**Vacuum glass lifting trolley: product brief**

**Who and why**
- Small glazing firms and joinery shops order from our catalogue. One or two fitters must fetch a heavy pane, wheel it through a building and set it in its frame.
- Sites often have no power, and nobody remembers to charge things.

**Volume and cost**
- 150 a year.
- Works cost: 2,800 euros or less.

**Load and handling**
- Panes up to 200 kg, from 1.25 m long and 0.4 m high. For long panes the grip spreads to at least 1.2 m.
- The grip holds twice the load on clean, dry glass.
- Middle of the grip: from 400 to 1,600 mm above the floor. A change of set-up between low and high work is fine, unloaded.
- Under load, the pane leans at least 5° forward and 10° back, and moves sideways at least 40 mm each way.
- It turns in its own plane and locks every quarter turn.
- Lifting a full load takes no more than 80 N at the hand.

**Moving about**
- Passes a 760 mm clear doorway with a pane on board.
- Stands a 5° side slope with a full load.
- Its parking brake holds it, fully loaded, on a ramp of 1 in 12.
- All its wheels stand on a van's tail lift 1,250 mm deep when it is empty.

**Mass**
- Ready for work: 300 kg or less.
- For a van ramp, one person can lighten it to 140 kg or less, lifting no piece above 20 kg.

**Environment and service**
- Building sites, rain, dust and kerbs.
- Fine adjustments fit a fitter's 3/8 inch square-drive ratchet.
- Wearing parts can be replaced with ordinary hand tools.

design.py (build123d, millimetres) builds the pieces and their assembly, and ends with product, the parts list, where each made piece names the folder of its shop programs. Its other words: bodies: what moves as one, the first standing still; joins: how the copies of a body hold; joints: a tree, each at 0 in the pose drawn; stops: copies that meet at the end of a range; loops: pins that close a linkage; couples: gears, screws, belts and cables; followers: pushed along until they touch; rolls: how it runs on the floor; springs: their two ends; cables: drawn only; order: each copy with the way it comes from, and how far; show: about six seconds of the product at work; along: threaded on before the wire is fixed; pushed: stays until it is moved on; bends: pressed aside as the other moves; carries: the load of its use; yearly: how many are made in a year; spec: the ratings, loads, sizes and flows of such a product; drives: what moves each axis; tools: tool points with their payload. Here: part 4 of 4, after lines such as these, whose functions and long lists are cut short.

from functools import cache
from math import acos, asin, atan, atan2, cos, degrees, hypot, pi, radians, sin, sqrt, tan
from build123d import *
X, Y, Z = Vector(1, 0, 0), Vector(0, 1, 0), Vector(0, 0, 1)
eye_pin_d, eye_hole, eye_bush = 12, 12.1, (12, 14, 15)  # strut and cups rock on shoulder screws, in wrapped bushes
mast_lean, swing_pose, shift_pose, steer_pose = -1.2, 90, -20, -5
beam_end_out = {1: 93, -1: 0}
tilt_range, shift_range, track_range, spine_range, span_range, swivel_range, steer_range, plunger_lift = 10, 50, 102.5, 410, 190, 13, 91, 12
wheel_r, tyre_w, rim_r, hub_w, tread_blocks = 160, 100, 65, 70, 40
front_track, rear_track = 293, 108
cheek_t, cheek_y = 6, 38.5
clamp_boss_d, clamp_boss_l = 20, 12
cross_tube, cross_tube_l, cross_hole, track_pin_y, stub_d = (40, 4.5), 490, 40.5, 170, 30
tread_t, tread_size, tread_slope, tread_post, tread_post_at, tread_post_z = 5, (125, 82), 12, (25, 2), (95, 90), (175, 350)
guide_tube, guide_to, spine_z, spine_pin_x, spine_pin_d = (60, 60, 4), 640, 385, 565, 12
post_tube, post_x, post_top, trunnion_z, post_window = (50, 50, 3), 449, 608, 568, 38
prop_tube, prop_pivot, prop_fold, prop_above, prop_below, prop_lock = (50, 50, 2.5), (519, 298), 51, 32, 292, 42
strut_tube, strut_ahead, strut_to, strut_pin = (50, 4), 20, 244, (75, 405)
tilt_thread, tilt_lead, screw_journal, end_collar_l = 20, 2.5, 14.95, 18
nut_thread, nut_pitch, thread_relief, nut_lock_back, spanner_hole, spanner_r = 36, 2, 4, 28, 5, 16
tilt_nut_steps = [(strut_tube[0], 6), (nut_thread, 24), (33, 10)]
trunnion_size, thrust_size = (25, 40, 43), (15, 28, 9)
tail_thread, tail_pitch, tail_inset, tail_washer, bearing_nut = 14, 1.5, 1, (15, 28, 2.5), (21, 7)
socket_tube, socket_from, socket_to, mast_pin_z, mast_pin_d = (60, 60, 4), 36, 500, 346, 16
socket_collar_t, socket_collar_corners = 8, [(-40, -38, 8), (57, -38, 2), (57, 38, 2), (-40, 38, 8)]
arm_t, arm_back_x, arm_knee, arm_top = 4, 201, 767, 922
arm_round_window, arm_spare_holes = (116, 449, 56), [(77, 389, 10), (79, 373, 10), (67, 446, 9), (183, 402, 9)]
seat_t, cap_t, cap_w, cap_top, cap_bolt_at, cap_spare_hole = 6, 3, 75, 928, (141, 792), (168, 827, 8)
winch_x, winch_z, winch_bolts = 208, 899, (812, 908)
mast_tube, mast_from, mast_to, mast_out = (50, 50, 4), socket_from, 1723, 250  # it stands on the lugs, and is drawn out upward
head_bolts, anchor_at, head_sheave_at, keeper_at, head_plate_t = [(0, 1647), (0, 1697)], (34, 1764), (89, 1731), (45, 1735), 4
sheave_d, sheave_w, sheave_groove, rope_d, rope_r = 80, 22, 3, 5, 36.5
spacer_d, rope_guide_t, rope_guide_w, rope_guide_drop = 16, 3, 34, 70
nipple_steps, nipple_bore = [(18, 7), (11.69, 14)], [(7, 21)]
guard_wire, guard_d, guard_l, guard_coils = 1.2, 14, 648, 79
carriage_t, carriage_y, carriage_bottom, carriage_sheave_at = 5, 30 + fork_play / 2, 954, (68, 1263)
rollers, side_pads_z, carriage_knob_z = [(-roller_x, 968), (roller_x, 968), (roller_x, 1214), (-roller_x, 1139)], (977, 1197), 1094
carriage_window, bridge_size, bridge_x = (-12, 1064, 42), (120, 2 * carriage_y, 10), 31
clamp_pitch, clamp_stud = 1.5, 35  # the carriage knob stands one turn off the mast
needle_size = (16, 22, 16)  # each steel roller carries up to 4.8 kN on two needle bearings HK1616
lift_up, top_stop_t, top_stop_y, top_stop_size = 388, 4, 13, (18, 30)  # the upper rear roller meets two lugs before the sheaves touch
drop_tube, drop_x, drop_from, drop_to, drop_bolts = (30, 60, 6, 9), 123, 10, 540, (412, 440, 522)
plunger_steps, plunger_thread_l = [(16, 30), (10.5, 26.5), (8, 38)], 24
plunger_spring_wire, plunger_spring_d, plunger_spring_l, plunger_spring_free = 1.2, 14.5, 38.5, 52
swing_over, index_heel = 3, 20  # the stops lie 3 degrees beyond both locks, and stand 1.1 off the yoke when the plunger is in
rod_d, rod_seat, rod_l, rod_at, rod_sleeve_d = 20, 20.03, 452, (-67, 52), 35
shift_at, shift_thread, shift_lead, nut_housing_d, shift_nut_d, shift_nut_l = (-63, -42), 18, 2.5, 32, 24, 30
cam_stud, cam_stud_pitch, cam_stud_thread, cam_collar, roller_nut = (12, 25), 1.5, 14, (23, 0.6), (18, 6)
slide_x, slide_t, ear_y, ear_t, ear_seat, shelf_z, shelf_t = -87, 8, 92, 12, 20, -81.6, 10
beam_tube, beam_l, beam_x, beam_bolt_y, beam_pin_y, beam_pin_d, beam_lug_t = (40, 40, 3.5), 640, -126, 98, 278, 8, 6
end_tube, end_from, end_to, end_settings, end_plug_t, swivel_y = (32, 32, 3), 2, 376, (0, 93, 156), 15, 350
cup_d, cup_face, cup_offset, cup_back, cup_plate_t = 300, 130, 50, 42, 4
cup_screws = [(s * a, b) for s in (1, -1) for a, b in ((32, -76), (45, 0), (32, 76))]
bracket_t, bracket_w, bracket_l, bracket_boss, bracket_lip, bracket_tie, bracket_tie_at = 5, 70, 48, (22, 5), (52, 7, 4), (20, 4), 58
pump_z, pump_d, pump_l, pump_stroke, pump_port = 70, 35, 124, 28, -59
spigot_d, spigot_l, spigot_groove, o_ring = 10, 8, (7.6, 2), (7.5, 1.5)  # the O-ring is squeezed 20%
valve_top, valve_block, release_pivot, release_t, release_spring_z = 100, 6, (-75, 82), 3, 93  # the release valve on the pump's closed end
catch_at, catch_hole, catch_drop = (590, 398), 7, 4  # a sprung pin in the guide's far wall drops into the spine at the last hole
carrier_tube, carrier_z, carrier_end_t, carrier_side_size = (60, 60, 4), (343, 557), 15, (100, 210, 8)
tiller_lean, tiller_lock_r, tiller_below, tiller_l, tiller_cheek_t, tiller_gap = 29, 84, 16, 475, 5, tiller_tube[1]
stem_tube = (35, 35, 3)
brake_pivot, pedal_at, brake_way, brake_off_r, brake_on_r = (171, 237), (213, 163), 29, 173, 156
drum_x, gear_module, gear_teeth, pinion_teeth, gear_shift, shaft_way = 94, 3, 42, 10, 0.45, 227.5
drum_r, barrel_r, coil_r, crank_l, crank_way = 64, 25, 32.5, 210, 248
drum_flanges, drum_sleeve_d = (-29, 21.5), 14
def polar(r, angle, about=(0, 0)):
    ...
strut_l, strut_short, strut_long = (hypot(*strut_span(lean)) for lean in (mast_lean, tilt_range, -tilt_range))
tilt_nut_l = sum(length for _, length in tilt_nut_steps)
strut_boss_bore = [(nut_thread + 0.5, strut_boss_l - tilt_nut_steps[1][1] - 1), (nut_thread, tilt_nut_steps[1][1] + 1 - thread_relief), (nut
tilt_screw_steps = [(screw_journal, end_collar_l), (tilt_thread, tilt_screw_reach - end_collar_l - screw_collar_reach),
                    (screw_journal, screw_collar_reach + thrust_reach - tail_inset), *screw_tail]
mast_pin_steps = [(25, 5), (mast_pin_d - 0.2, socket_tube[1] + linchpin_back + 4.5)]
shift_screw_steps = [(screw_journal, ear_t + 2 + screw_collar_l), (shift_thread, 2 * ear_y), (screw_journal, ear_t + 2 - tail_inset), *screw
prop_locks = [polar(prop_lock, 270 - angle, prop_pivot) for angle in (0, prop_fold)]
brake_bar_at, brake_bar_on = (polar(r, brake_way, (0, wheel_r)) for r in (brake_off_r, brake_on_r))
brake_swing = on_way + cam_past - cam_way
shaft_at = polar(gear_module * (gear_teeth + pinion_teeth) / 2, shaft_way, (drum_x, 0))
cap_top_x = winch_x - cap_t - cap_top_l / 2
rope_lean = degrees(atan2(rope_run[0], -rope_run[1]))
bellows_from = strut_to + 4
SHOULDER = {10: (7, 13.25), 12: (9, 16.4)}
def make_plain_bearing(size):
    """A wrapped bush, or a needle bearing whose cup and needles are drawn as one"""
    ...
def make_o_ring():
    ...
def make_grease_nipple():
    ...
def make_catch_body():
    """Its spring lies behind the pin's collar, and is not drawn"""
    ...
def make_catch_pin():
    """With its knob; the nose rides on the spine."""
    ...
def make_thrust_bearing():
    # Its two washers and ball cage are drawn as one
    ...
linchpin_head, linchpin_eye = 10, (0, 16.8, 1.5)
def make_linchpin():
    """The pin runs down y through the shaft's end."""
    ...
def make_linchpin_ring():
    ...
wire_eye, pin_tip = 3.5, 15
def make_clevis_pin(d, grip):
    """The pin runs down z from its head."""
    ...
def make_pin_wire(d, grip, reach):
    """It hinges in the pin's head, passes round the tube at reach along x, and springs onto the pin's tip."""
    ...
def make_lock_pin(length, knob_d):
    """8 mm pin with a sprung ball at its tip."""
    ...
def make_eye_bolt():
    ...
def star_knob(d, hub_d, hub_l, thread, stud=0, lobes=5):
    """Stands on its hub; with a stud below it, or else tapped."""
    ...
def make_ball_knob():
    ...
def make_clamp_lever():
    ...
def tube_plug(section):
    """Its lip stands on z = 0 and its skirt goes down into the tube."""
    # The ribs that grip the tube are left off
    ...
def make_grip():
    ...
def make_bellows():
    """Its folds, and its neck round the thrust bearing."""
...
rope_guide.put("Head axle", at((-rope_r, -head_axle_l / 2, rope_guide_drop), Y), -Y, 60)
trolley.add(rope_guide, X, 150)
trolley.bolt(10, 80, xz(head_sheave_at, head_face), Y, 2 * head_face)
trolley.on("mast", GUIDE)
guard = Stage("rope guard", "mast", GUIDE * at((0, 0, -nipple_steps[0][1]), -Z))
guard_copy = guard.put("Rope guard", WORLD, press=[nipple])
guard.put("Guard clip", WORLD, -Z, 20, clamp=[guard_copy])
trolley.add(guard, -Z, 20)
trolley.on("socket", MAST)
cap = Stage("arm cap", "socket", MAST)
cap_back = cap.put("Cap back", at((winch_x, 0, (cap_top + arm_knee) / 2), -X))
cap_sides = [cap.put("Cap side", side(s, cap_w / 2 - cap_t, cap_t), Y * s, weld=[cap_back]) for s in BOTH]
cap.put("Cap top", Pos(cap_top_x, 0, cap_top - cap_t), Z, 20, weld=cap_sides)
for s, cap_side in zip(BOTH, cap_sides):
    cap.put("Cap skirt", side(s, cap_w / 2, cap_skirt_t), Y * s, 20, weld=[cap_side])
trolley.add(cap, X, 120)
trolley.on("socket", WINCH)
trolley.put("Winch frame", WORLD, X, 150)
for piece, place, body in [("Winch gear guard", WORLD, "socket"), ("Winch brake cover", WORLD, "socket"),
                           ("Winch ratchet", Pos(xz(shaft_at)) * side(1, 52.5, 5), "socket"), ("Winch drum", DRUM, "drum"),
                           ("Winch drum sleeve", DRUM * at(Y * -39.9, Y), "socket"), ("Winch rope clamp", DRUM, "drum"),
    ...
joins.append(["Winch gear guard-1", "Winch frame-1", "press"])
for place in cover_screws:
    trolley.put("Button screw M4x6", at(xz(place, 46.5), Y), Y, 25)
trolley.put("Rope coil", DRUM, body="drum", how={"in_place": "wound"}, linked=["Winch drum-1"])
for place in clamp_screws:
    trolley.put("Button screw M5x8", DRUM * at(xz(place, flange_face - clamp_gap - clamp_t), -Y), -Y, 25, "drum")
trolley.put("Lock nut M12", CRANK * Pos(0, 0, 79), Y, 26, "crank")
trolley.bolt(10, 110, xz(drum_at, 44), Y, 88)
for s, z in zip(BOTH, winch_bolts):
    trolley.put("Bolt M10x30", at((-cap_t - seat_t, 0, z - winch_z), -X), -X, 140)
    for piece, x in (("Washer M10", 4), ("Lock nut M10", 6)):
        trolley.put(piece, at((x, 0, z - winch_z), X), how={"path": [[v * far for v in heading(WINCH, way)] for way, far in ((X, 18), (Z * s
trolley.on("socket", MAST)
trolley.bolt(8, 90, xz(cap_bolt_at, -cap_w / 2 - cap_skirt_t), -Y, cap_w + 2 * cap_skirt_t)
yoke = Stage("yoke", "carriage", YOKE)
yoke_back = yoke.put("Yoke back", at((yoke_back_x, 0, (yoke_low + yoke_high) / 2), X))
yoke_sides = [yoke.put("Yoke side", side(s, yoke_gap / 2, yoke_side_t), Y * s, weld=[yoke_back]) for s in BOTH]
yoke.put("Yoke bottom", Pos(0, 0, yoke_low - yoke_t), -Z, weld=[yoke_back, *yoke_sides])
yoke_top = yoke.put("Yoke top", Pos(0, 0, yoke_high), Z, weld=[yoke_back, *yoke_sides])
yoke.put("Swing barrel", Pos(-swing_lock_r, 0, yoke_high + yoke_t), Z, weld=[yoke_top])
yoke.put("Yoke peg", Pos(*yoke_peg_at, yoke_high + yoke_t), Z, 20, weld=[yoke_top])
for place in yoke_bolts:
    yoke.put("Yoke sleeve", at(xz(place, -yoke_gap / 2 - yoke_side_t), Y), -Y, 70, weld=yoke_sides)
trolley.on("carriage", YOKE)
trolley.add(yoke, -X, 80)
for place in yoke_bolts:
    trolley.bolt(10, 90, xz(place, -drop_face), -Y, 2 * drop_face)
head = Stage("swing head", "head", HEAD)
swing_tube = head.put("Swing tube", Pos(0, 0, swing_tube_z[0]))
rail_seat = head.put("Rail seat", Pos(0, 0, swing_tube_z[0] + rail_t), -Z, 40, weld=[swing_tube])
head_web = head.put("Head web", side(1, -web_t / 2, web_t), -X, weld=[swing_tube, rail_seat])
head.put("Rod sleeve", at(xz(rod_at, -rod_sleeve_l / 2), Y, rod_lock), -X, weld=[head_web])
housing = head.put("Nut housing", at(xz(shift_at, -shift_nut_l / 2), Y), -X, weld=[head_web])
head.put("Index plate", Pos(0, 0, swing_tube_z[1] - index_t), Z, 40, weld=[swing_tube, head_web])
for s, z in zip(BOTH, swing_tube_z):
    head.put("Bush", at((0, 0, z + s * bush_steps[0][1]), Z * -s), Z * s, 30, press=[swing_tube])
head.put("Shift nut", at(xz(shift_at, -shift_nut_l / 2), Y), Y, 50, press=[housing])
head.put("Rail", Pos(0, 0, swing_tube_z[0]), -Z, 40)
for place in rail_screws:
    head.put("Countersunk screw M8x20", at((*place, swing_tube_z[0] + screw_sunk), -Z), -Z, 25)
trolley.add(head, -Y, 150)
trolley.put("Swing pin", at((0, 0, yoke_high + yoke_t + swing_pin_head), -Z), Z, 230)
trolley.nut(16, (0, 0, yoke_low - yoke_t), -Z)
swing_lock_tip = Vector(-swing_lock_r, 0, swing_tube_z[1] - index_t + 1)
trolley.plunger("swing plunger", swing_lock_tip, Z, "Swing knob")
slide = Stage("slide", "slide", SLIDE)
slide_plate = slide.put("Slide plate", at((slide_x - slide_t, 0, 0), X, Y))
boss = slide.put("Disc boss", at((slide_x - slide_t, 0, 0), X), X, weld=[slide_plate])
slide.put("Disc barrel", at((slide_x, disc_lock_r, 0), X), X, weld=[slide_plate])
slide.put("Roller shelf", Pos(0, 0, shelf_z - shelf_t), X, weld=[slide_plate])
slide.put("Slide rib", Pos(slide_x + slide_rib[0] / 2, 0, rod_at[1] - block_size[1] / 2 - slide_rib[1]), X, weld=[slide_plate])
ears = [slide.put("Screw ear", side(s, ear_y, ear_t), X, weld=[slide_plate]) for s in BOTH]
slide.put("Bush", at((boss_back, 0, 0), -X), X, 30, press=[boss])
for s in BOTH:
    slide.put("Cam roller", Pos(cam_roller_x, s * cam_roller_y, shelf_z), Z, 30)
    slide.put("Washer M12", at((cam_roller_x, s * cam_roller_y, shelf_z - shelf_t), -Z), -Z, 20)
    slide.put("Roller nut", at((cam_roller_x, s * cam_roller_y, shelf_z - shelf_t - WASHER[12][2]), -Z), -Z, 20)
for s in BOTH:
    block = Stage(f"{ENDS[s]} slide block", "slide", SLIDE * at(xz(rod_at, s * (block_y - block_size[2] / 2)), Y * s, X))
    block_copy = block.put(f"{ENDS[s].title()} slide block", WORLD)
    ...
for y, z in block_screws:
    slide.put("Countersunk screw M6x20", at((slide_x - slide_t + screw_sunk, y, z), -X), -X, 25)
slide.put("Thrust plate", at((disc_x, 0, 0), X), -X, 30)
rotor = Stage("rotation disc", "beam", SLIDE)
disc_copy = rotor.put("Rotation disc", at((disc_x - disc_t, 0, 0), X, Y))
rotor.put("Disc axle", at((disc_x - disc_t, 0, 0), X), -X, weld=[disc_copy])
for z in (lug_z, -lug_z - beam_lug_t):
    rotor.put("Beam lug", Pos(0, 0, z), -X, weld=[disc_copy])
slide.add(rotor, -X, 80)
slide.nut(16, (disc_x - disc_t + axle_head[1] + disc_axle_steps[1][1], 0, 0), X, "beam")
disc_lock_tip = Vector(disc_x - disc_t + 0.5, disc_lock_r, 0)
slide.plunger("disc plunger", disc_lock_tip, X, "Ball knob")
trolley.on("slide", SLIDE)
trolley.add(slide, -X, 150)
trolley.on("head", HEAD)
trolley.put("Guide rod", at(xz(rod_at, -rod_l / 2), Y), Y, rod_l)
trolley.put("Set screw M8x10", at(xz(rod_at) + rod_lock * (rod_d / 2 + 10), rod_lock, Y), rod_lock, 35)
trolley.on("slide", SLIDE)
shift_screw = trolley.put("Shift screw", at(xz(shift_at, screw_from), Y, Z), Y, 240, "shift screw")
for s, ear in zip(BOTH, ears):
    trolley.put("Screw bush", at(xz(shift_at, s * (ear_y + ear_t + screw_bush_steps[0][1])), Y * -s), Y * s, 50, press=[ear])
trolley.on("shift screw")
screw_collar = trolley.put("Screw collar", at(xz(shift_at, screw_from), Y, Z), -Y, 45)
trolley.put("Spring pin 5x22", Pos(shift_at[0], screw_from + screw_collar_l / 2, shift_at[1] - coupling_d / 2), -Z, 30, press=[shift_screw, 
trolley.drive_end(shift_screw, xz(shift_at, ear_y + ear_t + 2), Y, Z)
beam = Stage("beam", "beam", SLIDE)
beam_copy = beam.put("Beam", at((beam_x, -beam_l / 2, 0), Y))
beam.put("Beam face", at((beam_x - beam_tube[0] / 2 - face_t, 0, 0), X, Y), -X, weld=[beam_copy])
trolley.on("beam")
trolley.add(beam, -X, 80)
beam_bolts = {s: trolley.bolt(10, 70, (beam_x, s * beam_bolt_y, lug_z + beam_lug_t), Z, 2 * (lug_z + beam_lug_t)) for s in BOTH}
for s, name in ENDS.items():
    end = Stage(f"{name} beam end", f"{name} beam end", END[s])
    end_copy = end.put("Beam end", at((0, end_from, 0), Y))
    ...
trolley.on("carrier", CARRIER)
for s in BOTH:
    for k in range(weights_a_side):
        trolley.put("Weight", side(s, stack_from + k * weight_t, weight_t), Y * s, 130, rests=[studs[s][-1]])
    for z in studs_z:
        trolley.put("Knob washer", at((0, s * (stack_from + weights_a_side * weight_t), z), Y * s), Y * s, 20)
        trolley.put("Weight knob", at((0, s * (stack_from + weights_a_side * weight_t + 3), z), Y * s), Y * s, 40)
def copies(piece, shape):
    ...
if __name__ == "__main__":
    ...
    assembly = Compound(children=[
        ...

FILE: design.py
        *copies("Needle bearing", make_plain_bearing(needle_size)),  # Needle bearing
        *copies("Eye bush", make_plain_bearing(eye_bush)),  # Eye bush
        *copies("Grease nipple", make_grease_nipple()),  # Grease nipple
        *copies("Spine catch", make_catch_body()),  # Spine catch
        *copies("Spine catch pin", make_catch_pin()),  # Spine catch pin
        *copies("Thrust bearing", make_thrust_bearing()),  # Thrust bearing
        *copies("Linchpin", make_linchpin()),  # Linchpin
        *copies("Linchpin ring", make_linchpin_ring()),  # Linchpin ring
        *copies("Spine pin", make_clevis_pin(spine_pin_d, guide_tube[1])),  # Spine pin
        *copies("Spine pin wire", make_pin_wire(spine_pin_d, guide_tube[1], 46)),  # Spine pin wire
        *copies("Lock pin", make_clevis_pin(beam_pin_d, beam_tube[1])),  # Lock pin
        *copies("Lock pin wire", make_pin_wire(beam_pin_d, beam_tube[1], 28)),  # Lock pin wire
        *copies("Prop pin", make_lock_pin(20, 26)),  # Prop pin
        *copies("Tiller pin", make_lock_pin(58, 20)),  # Tiller pin
        *copies("Eye bolt", make_eye_bolt()),  # Eye bolt
        *copies("Carriage knob", star_knob(54, 20, 13, 10, clamp_stud)),  # Carriage knob
        *copies("Weight knob", star_knob(54, 24, 16, 12, 30)),  # Weight knob
        *copies("Swing knob", star_knob(66, 20, 22, 8)),  # Swing knob
        *copies("Ball knob", make_ball_knob()),  # Ball knob
        *copies("Clamp lever", make_clamp_lever()),  # Clamp lever
        *copies("Mast plug", tube_plug(mast_tube)),  # Mast plug
        *copies("Post plug", tube_plug(post_tube)),  # Post plug
        *copies("Prop plug", tube_plug(prop_tube)),  # Prop plug
        *copies("Stem plug", tube_plug(stem_tube)),  # Stem plug
        *copies("Drop arm plug", tube_plug(drop_tube)),  # Drop arm plug
        *copies("Tread plug", tube_plug(tread_post)),  # Tread plug
        *copies("Grip", make_grip()),  # Grip
        *copies("Bellows", make_bellows()),  # Bellows
        *copies("Bellows cuff", make_bellows_cuff()),  # Bellows cuff
        *copies("Hose clip", make_hose_clip()),  # Hose clip
        *copies("Guard clip", make_guard_clip()),  # Guard clip
        *copies("Plate rivet", make_plate_rivet()),  # Plate rivet
        *copies("Tyre", make_tyre()),  # Tyre
        *copies("Rim", make_rim()),  # Rim
        *copies("Cup pad", make_cup_pad()),  # Cup pad
        *copies("Pump body", make_pump_body()),  # Pump body
        *copies("Pump valve", make_flap_valve()),  # Pump valve
        *copies("Pump plunger", make_pump_plunger()),  # Pump plunger
        *copies("Pump O-ring", make_o_ring()),  # Pump O-ring
        *copies("Release lever", make_release_lever()),  # Release lever
        *copies("Release seal", make_release_seal()),  # Release seal
        *copies("Release spring", make_release_spring()),  # Release spring
        *copies("Cup cover", make_cup_cover()),  # Cup cover
        *copies("Drawcord", make_drawcord()),  # Drawcord
        *copies("Winch frame", make_winch_frame()),  # Winch frame
        *copies("Winch gear guard", make_gear_guard()),  # Winch gear guard
        *copies("Winch brake cover", make_brake_cover()),  # Winch brake cover
        *copies("Winch ratchet", make_ratchet()),  # Winch ratchet
        *copies("Winch drum", make_drum()),  # Winch drum
        *copies("Winch drum sleeve", make_drum_sleeve()),  # Winch drum sleeve
        *copies("Rope coil", make_rope_coil()),  # Rope coil
        *copies("Winch rope clamp", make_rope_clamp()),  # Winch rope clamp
        *copies("Winch pinion shaft", make_pinion_shaft()),  # Winch pinion shaft
        *copies("Winch friction disc", make_friction_disc()),  # Winch friction disc
        *copies("Winch crank", make_crank()),  # Winch crank
        *copies("Winch crank grip", make_crank_grip()),  # Winch crank grip
    ])


S235, S355, C45, FREE_CUTTING, SHAFT_STEEL = "mild steel S235", "structural steel S355", "steel C45", "free-cutting steel 11SMnPb30", "hardened shaft steel"
CR_MO, WEAR_STEEL = "alloy steel 42CrMo4", "wear steel 450 HB"
BRONZE, BRASS, ALUMINIUM, STAINLESS, ACETAL, RUBBER = "phosphor bronze", "brass C260", "aluminium 6061-T6", "stainless steel 304", "acetal (POM)", "rubber EPDM"
YELLOW, BLUE, GREY, GALVANISED = "#ec9c10 paint", "#161f80 paint", "#8c9ba3 paint", "galvanised steel"
ZINC, BLACK_PLASTIC, BLACK_RUBBER = "zinc steel", "black plastic", "black rubber"

made = {
    (S235, YELLOW): ["Base floor", "Axle collar", "Clamp boss", "Strut tube", "Strut boss", "Strut sleeve", "Socket collar", "Brace", "Brace eye", "Arm web",
        "Winch seat", "Cap side", "Cap back", "Cap top", "Cap skirt", "Cap sleeve", "Carriage bridge", "Bracket tie", "Bracket lip", "Bracket boss",
        "Tiller cheek", "Tiller back", "Tiller stop", "Tiller stem", "Stem sleeve", "Handlebar"],
    (S355, YELLOW): ["Base cheek", "Mast socket", "Pivot lug", "Arm side", "Carriage plate", "Bracket side", "Bracket web", "Cup plate", "Tiller arm", "Tiller hub"],
    (ACETAL, BLACK_PLASTIC): ["Near socket pad", "Far socket pad"],
    (S235, ZINC): ["Stop sleeve", "Wheel spacer", "Tread foot", "Tread plate", "Tread post", "Anchor sleeve", "Guide side", "Guide web",
        "Guard nipple", "Disc barrel", "End plug", "Swivel sleeve", "Spine stop", "Carrier side", "Brake bridge", "Brake stop", "Brake hub", "Pedal bar"],
    (CR_MO, YELLOW): ["Cross tube"],
    (CR_MO, ZINC): ["Stub axle", "Brake bar"],
    (S355, BLUE): ["Chassis foot", "Chassis rake", "Spine guide", "Tilt post", "Drop arm", "Drop cheek", "Yoke side", "Yoke back", "Yoke top",
        "Yoke bottom", "Swing tube", "Index plate", "Head web", "Rail seat", "Rod sleeve", "Beam", "Beam face"],
    (WEAR_STEEL, BLUE): ["Rail"],
    (S235, BLUE): ["Foot sleeve", "Prop cheek", "Prop lock plate", "Prop stop", "Prop leg", "Prop foot", "Prop sleeve", "Swing barrel",
        "Nut housing", "Yoke sleeve", "Yoke peg"],
    (BRONZE, "bronze"): ["Trunnion", "Tilt nut", "Tilt bush", "Bush", "Shift nut", "Slide bush", "Screw bush", "Kingpin bush"],
    (FREE_CUTTING, ZINC): ["Screw collar", "Head spacer", "Carriage spacer"],
    (C45, "steel"): ["Tilt screw", "Shift screw"],
    (C45, ZINC): ["Trunnion cap", "Thrust collar", "End collar", "Drive coupling", "Mast pin", "Head axle", "Carriage axle", "Roller", "Swing pin", "Plunger"],
    (RUBBER, BLACK_RUBBER): ["Brace strip", "Brace pad"],
    (S355, GALVANISED): ["Mast", "Top stop"],
    (S235, GALVANISED): ["Mast sleeve"],
    (S355, ZINC): ["Head plate", "Slide plate", "Slide rib", "Disc boss", "Screw ear", "Roller shelf", "Rotation disc", "Disc axle", "Beam lug",
        "Beam end", "Spine", "Carrier tube", "Carrier end", "Weight stud", "Fork tube", "Fork top", "Fork foot", "Kingpin", "Rear axle",
        "Brake ear"],
    (WEAR_STEEL, ZINC): ["Brake lever"],
    (ALUMINIUM, "aluminium"): ["Sheave", "Left slide block", "Right slide block"],
    (STAINLESS, "stainless steel"): ["Rope guard", "Plunger spring", "Rating plate"],
    (ACETAL, "white plastic"): ["Side pad"],
    (SHAFT_STEEL, "chrome"): ["Guide rod"],
    (SHAFT_STEEL, "steel"): ["Roller sleeve"],
    (BRASS, "brass"): ["Thrust plate"],
    (S235, GREY): ["Weight"],
}
pieces = {name: {"folder": name.lower().replace(" ", "_"), "material": material, "finish": finish} for (material, finish), names in made.items() for name in names}


def thread(male, d, pitch, start, end):
    return {"male": male, "d": d, "pitch": pitch, "from": list(start), "to": list(end)}


def bought(name, finish, material, grams, **more):
    return {"bought": name, "finish": finish, "material": material, "grams": grams, **more}


def knob(name, grams, d, pitch, stud=0):
    return bought(name, BLACK_PLASTIC, "PA6-GF30", grams, threads=[thread(bool(stud), d, pitch, (0, 0, 0), (0, 0, -stud or 16))])


def thin_nut(d, pitch, high, grams):
    return bought(f"all-metal self-locking thin nut M{d} x {pitch}", ZINC, "steel", grams, threads=[thread(False, d, pitch, (0, 0, 0), (0, 0, high))])


def step_thread(steps, k, pitch, male=True):
    """The thread on one step of a turned piece or of its bore."""
    start = sum(length for _, length in steps[:k])
    return thread(male, steps[k][0], pitch, (0, 0, start), (0, 0, start + steps[k][1]))


def long_bolt(d, length):
    """Its plain shank carries what turns on it."""
    return bought(f"part-threaded hexagon bolt DIN 931, M{d} x {length}, 8.8", ZINC, "steel", round(0.0062 * d * d * (length + 1.6 * d)),
                  threads=[thread(True, d, COARSE[d], (0, 0, 2 * d + 6 - length), (0, 0, -length))])


def shoulder_bolt(d, length):
    return bought(f"shoulder screw ISO 7379, {d} x {length}, M{d - 2}, 12.9", ZINC, "steel", round(0.0062 * d * d * (length + 2.3 * d)),
                  threads=[thread(True, d - 2, COARSE[d - 2], (0, 0, -length), (0, 0, -length - SHOULDER[d][1]))])


COARSE = {8: 1.25, 10: 1.5, 12: 1.75}
pieces["Tilt screw"]["threads"] = [step_thread(tilt_screw_steps, 1, tilt_lead), step_thread(tilt_screw_steps, 3, tail_pitch)]
pieces["Tilt nut"]["threads"] = [thread(False, tilt_thread, tilt_lead, (0, 0, 0), (0, 0, tilt_nut_l)), step_thread(tilt_nut_steps, 1, nut_pitch)]
pieces["Strut boss"]["threads"] = [step_thread(strut_boss_bore, 1, nut_pitch, False)]
pieces["Shift screw"]["threads"] = [step_thread(shift_screw_steps, 1, shift_lead), step_thread(shift_screw_steps, 3, tail_pitch)]
pieces["Shift nut"]["threads"] = [thread(False, shift_thread, shift_lead, (0, 0, 0), (0, 0, shift_nut_l))]
WINCH_NAME, WHEEL_NAME, PUMP_NAME = "hand brake winch 1200 lb, 4.2:1", "wheel 4.00-4, 300 kg", "hand vacuum pump with red-line plunger and release valve, 68 kPa"
CATCH_NAME = "sprung mini index plunger M10 x 1, pin 6"
standard = {"Bolt": "ISO4017", "Lock nut": "ISO7040", "Nut": "ISO4032", "Washer": "ISO7089", "Button screw": "ISO7380",
            "Countersunk screw": "ISO10642", "Set screw": "ISO4026"}

pieces |= {name: {"bought": f"{standard[kind]} {size}"} for name in places for kind, _, size in [name.rpartition(" ")] if kind in standard and size[0] == "M"}
pieces |= {name: {"bought": f"BEARING {name.split()[1]}"} for name in places if name.startswith("Bearing 600")}
pieces |= {f"Bolt M{d}x{length}": long_bolt(d, length) for d, length in ((8, 55), (8, 90), (10, 70), (10, 80), (10, 90), (10, 110), (12, 120))}
pieces |= {f"Shoulder screw {d}x{length}": shoulder_bolt(d, length) for d, length in ((10, 30), (12, 70), (12, 80))}
pieces |= {f"{name} plug": bought(f"ribbed tube plug {section[0]} mm", BLACK_PLASTIC, "HDPE", 10)
           for name, section in (("Mast", mast_tube), ("Post", post_tube), ("Prop", prop_tube), ("Stem", stem_tube), ("Drop arm", drop_tube))}
pieces |= {name: bought(WINCH_NAME, finish, material, grams) for name, finish, material, grams in [
    ("Winch frame", YELLOW, "steel", 1000), ("Winch gear guard", YELLOW, "steel", 200), ("Winch brake cover", YELLOW, "steel", 150),
    ("Winch ratchet", ZINC, "steel", 65), ("Winch drum", YELLOW, "steel", 1250), ("Winch drum sleeve", ZINC, "steel", 45),
    ("Winch rope clamp", ZINC, "steel", 10), ("Winch pinion shaft", ZINC, "steel", 380), ("Winch friction disc", "dark grey plastic", "phenolic laminate", 8),
    ("Winch crank", "#b9b98a paint", "steel", 290), ("Winch crank grip", BLACK_PLASTIC, "PP", 90)]}
pieces["Winch pinion shaft"]["threads"] = [thread(True, 12, 1.75, (0, 0, 97), (0, 0, 73))]
pieces["Winch frame"]["threads"] = [thread(False, 4, 0.7, (x, 44, z), (x, 40, z)) for x, z in cover_screws]
pieces["Winch drum"]["threads"] = [thread(False, 5, 0.8, (x, flange_face, z), (x, drum_flanges[0] + 2, z)) for x, z in clamp_screws]
pieces |= {
    "Rope coil": bought("steel wire rope 5 mm, 7 x 19", "steel", "steel", 260),
    "Tread plug": bought("rubber plug for 25 mm tube", BLACK_RUBBER, "rubber", 4),
    "Cam roller": bought("sealed needle track roller with stud, KR32-X-PP, 32 x 14, M12 x 1.5", "steel", "bearing steel 100Cr6", 103,
                         threads=[thread(True, cam_stud[0], cam_stud_pitch, (0, 0, cam_stud_thread - cam_stud[1]), (0, 0, -cam_stud[1]))]),
    "Roller nut": thin_nut(cam_stud[0], cam_stud_pitch, roller_nut[1], 9),
    "Bearing nut": thin_nut(tail_thread, tail_pitch, bearing_nut[1], 14),
    "Rod wiper": bought("rod wiper 20 x 26 x 4", BLACK_RUBBER, "rubber NBR", 1),
    "Kingpin shim": bought("shim washer DIN 988, 30 x 42 x 1", "steel", "steel", 5),
    "Guard clip": bought("stepless ear clamp 13.2-15.7 x 7", "stainless steel", "stainless steel 304", 2),
    "Plate rivet": bought("round head grooved pin ISO 8746, 3 x 6", ZINC, "steel", 0.5),
    "Axle washer": bought("support washer 20 x 26 x 3", "blackened steel", "steel", 5),
    "Knob washer": bought("large washer ISO 7093, 13 x 37 x 3", ZINC, "steel", 22),
    "Strut shim": bought("shim washer DIN 988, 12 x 18 x 2", ZINC, "steel", 2),
    "Spring pin 5x22": bought("spring pin ISO 8752, 5 x 22", "blackened steel", "spring steel", 2),
    "Spring pin 6x28": bought("spring pin ISO 8752, 6 x 28", "blackened steel", "spring steel", 4),
    "Needle bearing": bought("sealed drawn cup needle bearing HK1616-2RS, 16 x 22 x 16", "steel", "bearing steel 100Cr6", 14),
    "Eye bush": bought("wrapped PTFE-lined bush ISO 3547, 12 x 14 x 15", "bronze", "bronze", 4.5),
    "Grease nipple": bought("grease nipple DIN 71412 A, M6", ZINC, "steel", 3, threads=[thread(True, 6, 1, (0, 0, 0), (0, 0, -5.5))]),
    "Spine catch": bought(CATCH_NAME, ZINC, "steel", 7, threads=[thread(True, 10, 1, (0, 0, 0), (0, 0, -guide_tube[2]))]),
    "Spine catch pin": bought(CATCH_NAME, BLACK_PLASTIC, "steel", 9),
    "Thrust bearing": bought("thrust ball bearing 51102", "steel", "bearing steel 100Cr6", 23),
    "Linchpin": bought("linchpin with spring ring, 6 mm", ZINC, "steel", 12),
    "Linchpin ring": bought("linchpin with spring ring, 6 mm", ZINC, "spring steel", 4.5, flexible=True),
    "Spine pin": bought("wire-lock pin 12 x 75", ZINC, "steel", 78),
    "Spine pin wire": bought("wire-lock pin 12 x 75", ZINC, "spring steel", 6, flexible=True),
    "Lock pin": bought("wire-lock pin 8 x 55", ZINC, "steel", 29),
    "Lock pin wire": bought("wire-lock pin 8 x 55", ZINC, "spring steel", 4, flexible=True),
    "Prop pin": bought("detent pin with knob, 8 x 20", BLACK_PLASTIC, "steel", 20),
    "Tiller pin": bought("detent pin with head, 8 x 58", ZINC, "steel", 35),
    "Eye bolt": bought("eye bolt DIN 580 M12", ZINC, "steel", 170, threads=[thread(True, 12, 1.75, (0, 0, 0), (0, 0, -20.5))]),
    "Carriage knob": knob("star knob 54, stud M10 x 35", 55, 10, clamp_pitch, clamp_stud),
    "Weight knob": knob("star knob 54, stud M12 x 30", 65, 12, 1.75, 30),
    "Swing knob": knob("star knob 66, tapped M8", 50, 8, 1.25),
    "Ball knob": knob("ball knob DIN 319, 32, tapped M8", 25, 8, 1.25),
    "Clamp lever": bought("clamping lever with stud M10", BLACK_PLASTIC, "zinc", 90, threads=[thread(True, 10, 1.5, (0, 0, 4), (0, 0, -cheek_t - clamp_boss_l))]),
    "Grip": bought("handlebar grip for 22 mm tube", BLACK_RUBBER, "rubber", 55),
    "Bellows": bought("rubber bellows, cuff 50", BLACK_RUBBER, "rubber", 54),
    "Bellows cuff": bought("rubber bellows, cuff 50", BLACK_RUBBER, "rubber", 6),
    "Hose clip": bought("worm drive hose clip DIN 3017, 40-60 x 9", "stainless steel", "stainless steel 304", 18),
    "Tyre": bought(WHEEL_NAME, BLACK_RUBBER, "rubber", 1500),
    "Rim": bought(WHEEL_NAME, "#e4e8ec paint", "steel", 750),
    "Cup pad": bought("vacuum pad 300 mm on a backing plate", BLACK_RUBBER, "rubber", 1700,
                      threads=[thread(False, 6, 1, (*place, cup_back), (*place, cup_back - 14)) for place in cup_screws]),
    "Pump body": bought(PUMP_NAME, BLUE, "aluminium", 420),
    "Pump valve": bought(PUMP_NAME, BLACK_RUBBER, "rubber", 1),
    "Pump plunger": bought(PUMP_NAME, "aluminium", "aluminium", 90),
    "Release lever": bought(PUMP_NAME, "aluminium", "aluminium", 4),
    "Release seal": bought(PUMP_NAME, BLACK_RUBBER, "rubber", 0.2),
    "Release spring": bought(PUMP_NAME, "stainless steel", "stainless steel 304", 0.3),
    "Pump O-ring": {"bought": f"ORING {o_ring[0]}x{o_ring[1]}"},
    "Cup cover": bought("drawcord cover for a 300 mm cup", "#17307f fabric", "fabric", 40),
    "Drawcord": bought("nylon cord 4 mm", "black fabric", "cord", 6),
}

# Ends of the travels
lift_down = socket_to + socket_collar_t - carriage_bottom
tilt_ends = [-tilt_range - mast_lean, tilt_range - mast_lean]
swing_ends = [-swing_pose - swing_over, swing_over]
shift_ends = [-shift_range - shift_pose, shift_range - shift_pose]
steer_ends = [-steer_range - steer_pose, steer_range - steer_pose]
spine_pin_out, beam_pin_out, track_pin_out = (section[0] + pin_tip - section[-1] - 0.2 for section in (guide_tube, beam_tube, cross_tube))
mast_pin_out, linchpin_out = mast_pin_steps[1][1] - socket_tube[2] - 0.2, 30
prop_ends, wire_open = [-prop_fold, 4], 100
rope_ratio = radians(coil_r) / 2
gear_ratio = gear_teeth / pinion_teeth
unlocked = {"mast linchpin ring": wire_open, "mast linchpin": linchpin_out}
forward = {"swing lock": plunger_lift, "swing": -swing_pose}
spine_free = {"spine pin wire": wire_open, "spine pin": spine_pin_out}


def joint(name, kind, on, moves, frame, point, way, ends=None, **more):
    return {"name": name, "type": kind, "on": on, "moves": moves, "at": spot(frame, point), "axis": heading(frame, way),
            **({"range": [round(v, 2) for v in ends]} if ends else {}), **more}


def stop(name, end, *between):
    return {"joint": name, "at": round(end, 2), "between": list(between)}


joints = [
    joint("tilt", "hinge", "base", "socket", MAST, (0, 0, 0), Y, tilt_ends, holds_by=["Tilt screw-1", "Tilt nut-1"]),
    joint("trunnion", "hinge", "base", "trunnion", STRUT, (0, 0, 0), Y),
    joint("tilt screw", "hinge", "trunnion", "tilt screw", STRUT, (0, 0, 0), Z),
    joint("strut", "slide", "trunnion", "strut", STRUT, (0, 0, strut_to - strut_l), Z),
    joint("crank", "hinge", "socket", "crank", WINCH, xz(shaft_at), Y, holds_by=["Winch ratchet-1", "Winch friction disc-1"]),
    joint("drum", "hinge", "socket", "drum", WINCH, xz(drum_at), -Y),
    joint("mast linchpin", "slide", "socket", "mast linchpin", places["Linchpin"][-1], (0, 0, 0), Y, (0, linchpin_out), comes_out=True,
          after={"mast linchpin ring": wire_open}),
    joint("mast linchpin ring", "hinge", "mast linchpin", "mast linchpin ring", places["Linchpin"][-1], linchpin_eye, -X, (0, wire_open), slack=True),
    joint("mast pin", "slide", "socket", "mast pin", MAST, (0, 0, mast_pin_z), Y, (0, mast_pin_out), comes_out=True, after=unlocked),
    joint("mast", "slide", "socket", "mast", MAST, (0, 0, mast_pin_z), Z, (0, mast_out), after={**unlocked, "mast pin": mast_pin_out},
          comes_out=True, holds_by=["Mast pin-1", "Mast-1"]),
    joint("lift", "slide", "mast", "carriage", MAST, (0, 0, carriage_knob_z), Z, (lift_down, lift_up), after=forward),
    joint("carriage clamp", "screw", "carriage", "carriage knob", MAST, (bridge_x, 0, carriage_knob_z), -X, (-9 * 360, 360), pitch=clamp_pitch, comes_out=True),
    joint("head sheave", "hinge", "mast", "head sheave", MAST, xz(head_sheave_at), Y),
    joint("carriage sheave", "hinge", "carriage", "carriage sheave", MAST, xz(carriage_sheave_at), Y),
    joint("swing lock", "slide", "carriage", "swing plunger", YOKE, swing_lock_tip + Z * 30, Z, (0, plunger_lift)),
    joint("swing", "hinge", "carriage", "head", YOKE, (0, 0, 0), Z, swing_ends, after={"swing lock": plunger_lift}, holds_by=["Plunger-1", "Index plate-1"]),
    joint("shift", "slide", "head", "slide", HEAD, xz(rod_at), Y, shift_ends),
    joint("shift screw", "hinge", "slide", "shift screw", SLIDE, xz(shift_at), Y),
    joint("rotation lock", "slide", "slide", "disc plunger", SLIDE, disc_lock_tip + X * 30, X, (0, plunger_lift)),
    joint("rotation", "hinge", "slide", "beam", SLIDE, (slide_x, 0, 0), X, after={**forward, "rotation lock": plunger_lift}, holds_by=["Plunger-2", "Rotation disc-1"]),
    joint("prop pin", "slide", "base", "prop pin", WORLD, xz(prop_locks[1], prop_face), Y, (0, 30), loose=True),
    joint("prop", "hinge", "base", "prop", PROP, (0, 0, 0), Y, prop_ends, after={"prop pin": 30}, holds_by=["Prop pin-1", "Prop leg-1"]),
    joint("spine pin", "slide", "base", "spine pin", WORLD, (spine_pin_x, 0, spine_z), -Y, (0, spine_pin_out), comes_out=True, after={"spine pin wire": wire_open}),
    joint("spine", "slide", "base", "carrier", WORLD, (spine_pin_x, 0, spine_z), X, (0, spine_range), after=spine_free, comes_out=True, holds_by=["Spine pin-1", "Spine-1"]),
    # The halves part only with the catch pulled; the mast is tilted back and the head taken off first, so that the front half rests on its prop
    joint("spine catch", "slide", "base", "spine catch", CATCH, (0, 0, 0), -Z, (0, catch_drop), after={**spine_free, "spine": spine_range}),
    joint("steering", "hinge", "carrier", "steering", STEER, (0, 0, sum(carrier_z) / 2), Z, steer_ends, holds_by="hand"),
    # The tyres spring the bar back into the track, which past centre keeps the lever on its stop
    joint("brake", "hinge", "steering", "brake", STEER, xz(brake_pivot), -Y, (0, brake_swing), holds_by=["Brake bar-1", "Brake lever-1"]),
    joint("brake bar", "slide", "steering", "brake bar", STEER, xz(brake_bar_at), -brake_slot, (0, brake_off_r - brake_on_r + 2)),
    joint("tiller pin", "slide", "steering", "tiller pin", STEM, (0, 0, tiller_lock_r), Y, (0, 65), loose=True),

    joint("tiller", "hinge", "steering", "tiller", STEM, (0, 0, 0), Y, (-tiller_lean, 0), after={"tiller pin": 65}, holds_by=["Tiller pin-1", "Tiller stem-1"]),
    *[joint(f"roller {k}", "hinge", "carriage", f"roller {k}", MAST, xz(place), Y) for k, place in enumerate(rollers, 1)],
]
stops = [
    stop("tilt", tilt_ends[0], "Tilt nut-1", "End collar-1"), stop("tilt", tilt_ends[1], "Tilt nut-1", "Thrust collar-1"),
    stop("lift", lift_down, "Carriage plate-1", "Socket collar-1"), stop("lift", lift_up, "Roller-3", "Top stop-1"),
    stop("mast linchpin", 0, "Linchpin-5", "Mast pin-1"), stop("mast", 0, "Mast-1", "Pivot lug-1"), stop("carriage clamp", 360, "Carriage knob-1", "Mast-1"),
    *[stop("swing", end, "Index plate-1", "Yoke back-1") for end in swing_ends],
    stop("shift", shift_ends[0], "Left slide block-1", "Rod sleeve-1"), stop("shift", shift_ends[1], "Right slide block-1", "Rod sleeve-1"),
    stop("swing lock", 0, "Nut M8-1", "Swing barrel-1"), stop("swing lock", plunger_lift, "Plunger-1", "Swing barrel-1"),
    stop("rotation lock", 0, "Nut M8-2", "Disc barrel-1"), stop("rotation lock", plunger_lift, "Plunger-2", "Disc barrel-1"),
    stop("prop", prop_ends[0], "Prop leg-1", "Prop stop-1"), stop("prop", prop_ends[1], "Prop foot-1", "Chassis foot-1"),
    stop("spine", 0, "Spine stop-1", "Spine guide-1"), *[stop("spine catch", end, "Spine catch pin-1", "Spine catch-1") for end in (0, catch_drop)],
    stop("steering", steer_ends[0], "Tiller arm-1", "Weight-5"), stop("steering", steer_ends[1], "Tiller arm-1", "Weight-10"),
    stop("brake", 0, "Brake lever-1", "Brake stop-1"), stop("brake", brake_swing, "Brake lever-1", "Brake stop-1"),
    stop("tiller", -tiller_lean, "Tiller stem-1", "Tiller stop-1"), stop("tiller", 0, "Tiller stem-1", "Tiller back-1"),
]
for k, (s, name) in enumerate(SIDES.items(), 1):
    joints += [
        joint(f"{name} track pin", "slide", "base", f"{name} track pin", WORLD, (0, s * track_pin_y, wheel_r), -X, (0, track_pin_out), comes_out=True,
              after={f"{name} track pin wire": wire_open}),
        joint(f"{name} track", "slide", "base", f"{name} stub", WORLD, (0, s * track_pin_y, wheel_r), Y * s, (0, track_range),
              after={f"{name} track pin wire": wire_open, f"{name} track pin": track_pin_out}, comes_out=True, holds_by=[f"Lock pin-{k}", f"Stub axle-{k}"]),
        joint(f"{name} front wheel", "hinge", f"{name} stub", f"{name} front wheel", WORLD, (0, s * front_track, wheel_r), Y),
        joint(f"{name} rear wheel", "hinge", "steering", f"{name} rear wheel", STEER, (0, s * rear_track, wheel_r), Y),
    ]
    stops += [stop(f"{name} track", 0, "Stub axle-1", "Stub axle-2")]
for k, (s, name) in enumerate(ENDS.items(), 1):
    joints += [
        joint(f"{name} beam pin", "slide", "beam", f"{name} beam pin", SLIDE, (beam_x, s * beam_pin_y, 0), Z, (0, beam_pin_out), comes_out=True, holds_by="hand",
              after={f"{name} beam pin wire": wire_open}),
        # The last hole gives the full span of 1,412; beyond it the beam end is on its way out
        joint(f"{name} span", "slide", "beam", f"{name} beam end", SLIDE, (beam_x, s * beam_pin_y, 0), Y * s, (-beam_end_out[s], span_range - beam_end_out[s]),
              after={f"{name} beam pin wire": wire_open, f"{name} beam pin": beam_pin_out}, comes_out=True, holds_by=[f"Lock pin-{k + 2}", f"Beam end-{k}"]),
        joint(f"{name} swivel", "hinge", f"{name} beam end", f"{name} cup", END[s], (0, swivel_y, 0), Z, (-swivel_range, swivel_range), holds_by="load"),
        # The seal's friction and the vacuum hold the plunger in; its spring is not drawn
        joint(f"{name} pump", "slide", f"{name} cup", f"{name} pump", PAD[s], (0, 0, pump_z), Y, (-pump_stroke, 0), holds_by=[f"Pump body-{k}", f"Pump plunger-{k}"]),
        joint(f"{name} release", "hinge", f"{name} cup", f"{name} release", PAD[s], (0, *release_pivot), -X, (0, release_lift)),
    ]
    stops += [stop(f"{name} span", -beam_end_out[s], f"Beam end-{k}", beam_bolts[s])]
    stops += [stop(f"{name} release", 0, f"Release seal-{k}", f"Pump body-{k}"), stop(f"{name} release", release_lift, f"Release lever-{k}", f"Pump body-{k}")]
    stops += [stop(f"{name} swivel", end * swivel_range, f"Bracket web-{k}", f"Beam end-{k}") for end in BOTH]
    stops += [stop(f"{name} pump", -pump_stroke, f"Pump plunger-{k}", f"Pump valve-{k}"), stop(f"{name} pump", 0, f"Pump plunger-{k}", f"Pump body-{k}")]
joints += [joint(f"{pin} wire", "hinge", pin, f"{pin} wire", place, (0, 0, wire_eye), -Y, (0, wire_open), slack=True) for pin, place in wire_locks.items()]


def via(body, frame, point, way):
    return [body, spot(frame, point), heading(frame, way)]


def round_sheave(body, centre, r, angles, sense):
    """Points of the rope on a sheave of the mast's side view, anticlockwise for sense 1."""
    return [via(body, MAST, xz(polar(r, a, centre)), xz(polar(1, a + 90 * sense))) for a in angles]


fall_lean = 6.4  # of the rope between the two sheaves
ferrule, tail_sleeve = ([via("mast", MAST, (anchor_at[0], 0, z), -Z) for z in ends] for ends in ((1728, 1700), (1698, 1670)))
guard_end, tether_way = (0, 0, -nipple_steps[0][1] - guard_l), xz(polar(1, 211))
tether_ferrule = [via("mast", GUIDE, Vector(guard_end) + tether_way * far, tether_way) for far in (16, 26)]
# There are no electrics: the cables are the lifting rope with its ferrule and tail sleeve, five tethers with two ferrules, and the end of a drawcord.
cables = [
    {"d": rope_d, "finish": "steel", "through": [
        *ferrule, tail_sleeve[1], *round_sheave("carriage", carriage_sheave_at, rope_r, (180, 225, 270), 1)]},
    {"d": rope_d, "finish": "steel", "through": [
        *round_sheave("carriage", carriage_sheave_at, rope_r, (270, 315, 360 + fall_lean), 1),
        *round_sheave("mast", head_sheave_at, rope_r, (180 + fall_lean, 140, 95, 50, rope_lean), -1),
        via("mast", GUIDE, (0, 0, 0), -Z), via("mast", GUIDE, guard_end, -Z),
        *round_sheave("socket", (winch_x + drum_x, winch_z), coil_r + 0.3, (rope_lean,), -1), *round_sheave("drum", (winch_x + drum_x, winch_z), coil_r + 0.3, (rope_lean - 25,), -1)]},
    {"d": rope_d, "finish": "steel", "through": [
        via("mast", MAST, (anchor_at[0] - 3, 0, 1700), Z), via("mast", MAST, (anchor_at[0] - 3, 0, 1728), Z),
        *round_sheave("mast", anchor_at, (spacer_d + rope_d) / 2 + 0.3, (180, 90, 0), -1), ferrule[0]]},
    {"d": 12, "finish": "aluminium", "through": ferrule},
    {"d": 9, "finish": BLACK_RUBBER, "through": tail_sleeve},
    {"d": 1.5, "finish": "steel", "through": [
        via("mast", GUIDE, guard_end, tether_way), *tether_ferrule, *[via("socket", MAST, (cap_top_x, 0, z), -Z) for z in (cap_top + 2, arm_top + 1)]]},
    {"d": 4, "finish": "aluminium", "through": tether_ferrule},
    {"d": 4, "finish": "aluminium", "through": [via("base", WORLD, xz(prop_pivot, -prop_face - 7.5) + Z * up, Z) for up in (12, 22)]},
    *[{"d": 1.5, "finish": "steel", "through": [
        via(f"{name} cup", END[s], (x, swivel_y + y, s * (bracket_w / 2 + out)), (forth, 0, s * outward))
        for x, y, out, forth, outward in ((-74, 10, 0.5, 0, 1), (-42, 12, 30, 1, 0), (-12.5, 0, 0.5, 0, -1))]} for s, name in ENDS.items()],
    {"d": 1.5, "finish": "steel", "through": [
        via("base", WORLD, xz(prop_pivot, -prop_face - 7.5), Z), via("base", WORLD, (prop_pivot[0] + 2, -prop_face - 6, spine_z + 20), (0.2, 0, 1)),
        via("base", WORLD, (spine_pin_x - 4, -prop_face - 3, spine_z + 9), (0.6, 0, -1))]},
    {"d": 1.5, "finish": "steel", "through": [
        via("socket", MAST, (-9, mast_pin_from - 2, mast_pin_z + 10), (-1, 0, 0.8)), via("socket", MAST, (-38, arm_face + 6, mast_pin_z + 40), Z),
        via("socket", MAST, (arm_spare_holes[2][0], arm_face + 1, arm_spare_holes[2][1] + 6), (1, -0.1, 0))]},
    {"d": 4, "finish": "black fabric", "through": [
        via("left cup", PAD[1], (-70, 76, 37), (-0.3, 1, 0)), via("left cup", PAD[1], (-88, 135, 38), Y), via("left cup", PAD[1], (-88, 190, 30), Y)]},
]

crank_turn = gear_ratio / rope_ratio  # degrees of the crank for each mm of lift
product = {
    "name": "Counterweighted vacuum glass lifting trolley, 200 kg",
    "yearly": 150,
    "pieces": pieces,
    "bodies": bodies,
    "joins": joins,
    "joints": joints,
    "stops": stops,
    "loops": [{"between": ["strut", "socket"], "at": spot(MAST, xz(strut_pin)), "axis": [0, 1, 0]}],
    "couples": [
        {"follows": "tilt screw", "drive": "strut", "ratio": -360 / tilt_lead, "between": ["Tilt screw-1", "Tilt nut-1"]},
        {"follows": "shift", "drive": "shift screw", "ratio": shift_lead / 360, "between": ["Shift nut-1", "Shift screw-1"]},
        {"follows": "drum", "drive": "crank", "ratio": 1 / gear_ratio, "between": ["Winch drum-1", "Winch pinion shaft-1"]},
        {"follows": "lift", "drive": "drum", "ratio": -rope_ratio, "cable": True},
    ],
    "followers": [{"joint": "brake bar", "between": ["Brake bar-1", "Brake lever-1"], "pushed": True}],

    "springs": [
        *[{"copy": f"Release spring-{k}", "from": [f"{name} release", spot(PAD[s], (0, release_back, release_spring_z))],
           "to": [f"{name} cup", spot(PAD[s], (0, spring_seat, release_spring_z))]} for k, (s, name) in enumerate(ENDS.items(), 1)],
        {"copy": "Plunger spring-1", "from": ["swing plunger", spot(YOKE, swing_lock_tip + Z * plunger_steps[0][1])],
         "to": ["carriage", spot(YOKE, swing_lock_tip + Z * (plunger_steps[0][1] + plunger_spring_l))]},
        {"copy": "Plunger spring-2", "from": ["disc plunger", spot(SLIDE, disc_lock_tip + X * plunger_steps[0][1])],
         "to": ["slide", spot(SLIDE, disc_lock_tip + X * (plunger_steps[0][1] + plunger_spring_l))]},
        {"copy": "Bellows-1", "from": ["trunnion", spot(STRUT, (0, 0, -trunnion_size[0] / 2))], "to": ["strut", spot(STRUT, (0, 0, bellows_from - strut_l))]},
    ],
    "bends": [["Tyre-3", "Brake bar-1"], ["Tyre-4", "Brake bar-1"]],
    "cables": cables,
    "rolls": {"along": [-1, 0, 0], "wheels": [[f"{name} {axle} wheel", f"Tyre-{2 * k + j}"] for k, axle in enumerate(("front", "rear")) for j, name in enumerate(SIDES.values(), 1)]},
    "order": groups + trolley.steps,
    "drives": [],  # every axis is worked by hand
    "tools": [{"on": "Beam-1", "at": spot(SLIDE, (beam_x - cup_face, 0, 0)), "payload_kg": 200}],
    "carries": [{"on": ["Cup plate-1", "Cup plate-2"], "newtons": 1962}],  # the pane hangs on the pads, which pass it to these plates
    "spec": {"grams": 260000, "size": [None, 690, None],
             "loads": [{"on": f"Cup plate-{k}", "newtons": 981, "way": [0, 0, -1], "at": spot(PAD[s])} for k, s in enumerate(ENDS, 1)],
             "flows": [{"of": "air", "bar": 0.68, "in": spot(PAD[s], (0, valve_seat - 3, pump_z - 9)), "out": spot(PAD[s], (0, pump_port, 12)), "bore": 2,
                        "open": {f"{name} release": round(release_lift, 2)}, "shut": {f"{name} release": 0}} for s, name in ENDS.items()]},
    "show": [
        {"move": {"steering": -steer_pose, "swing lock": plunger_lift}, "seconds": 0.4},
        {"move": {"roll": 300}, "seconds": 0.8},
        {"move": {"swing": -swing_pose, "steering": 40}, "seconds": 1.1},
        {"move": {"swing lock": 0, "rotation lock": plunger_lift, "left pump": -pump_stroke, "right pump": -pump_stroke}, "seconds": 0.4},
        {"move": {"crank": round(-370 * crank_turn), "tilt": 8, "steering": -steer_pose}, "seconds": 1.5},
        {"move": {"rotation": 90, "brake": round(brake_swing, 2)}, "seconds": 1},
        {"move": {"rotation lock": 0, "tilt": -4, "shift screw": round(60 * 360 / shift_lead)}, "seconds": 1.2},
    ],
}
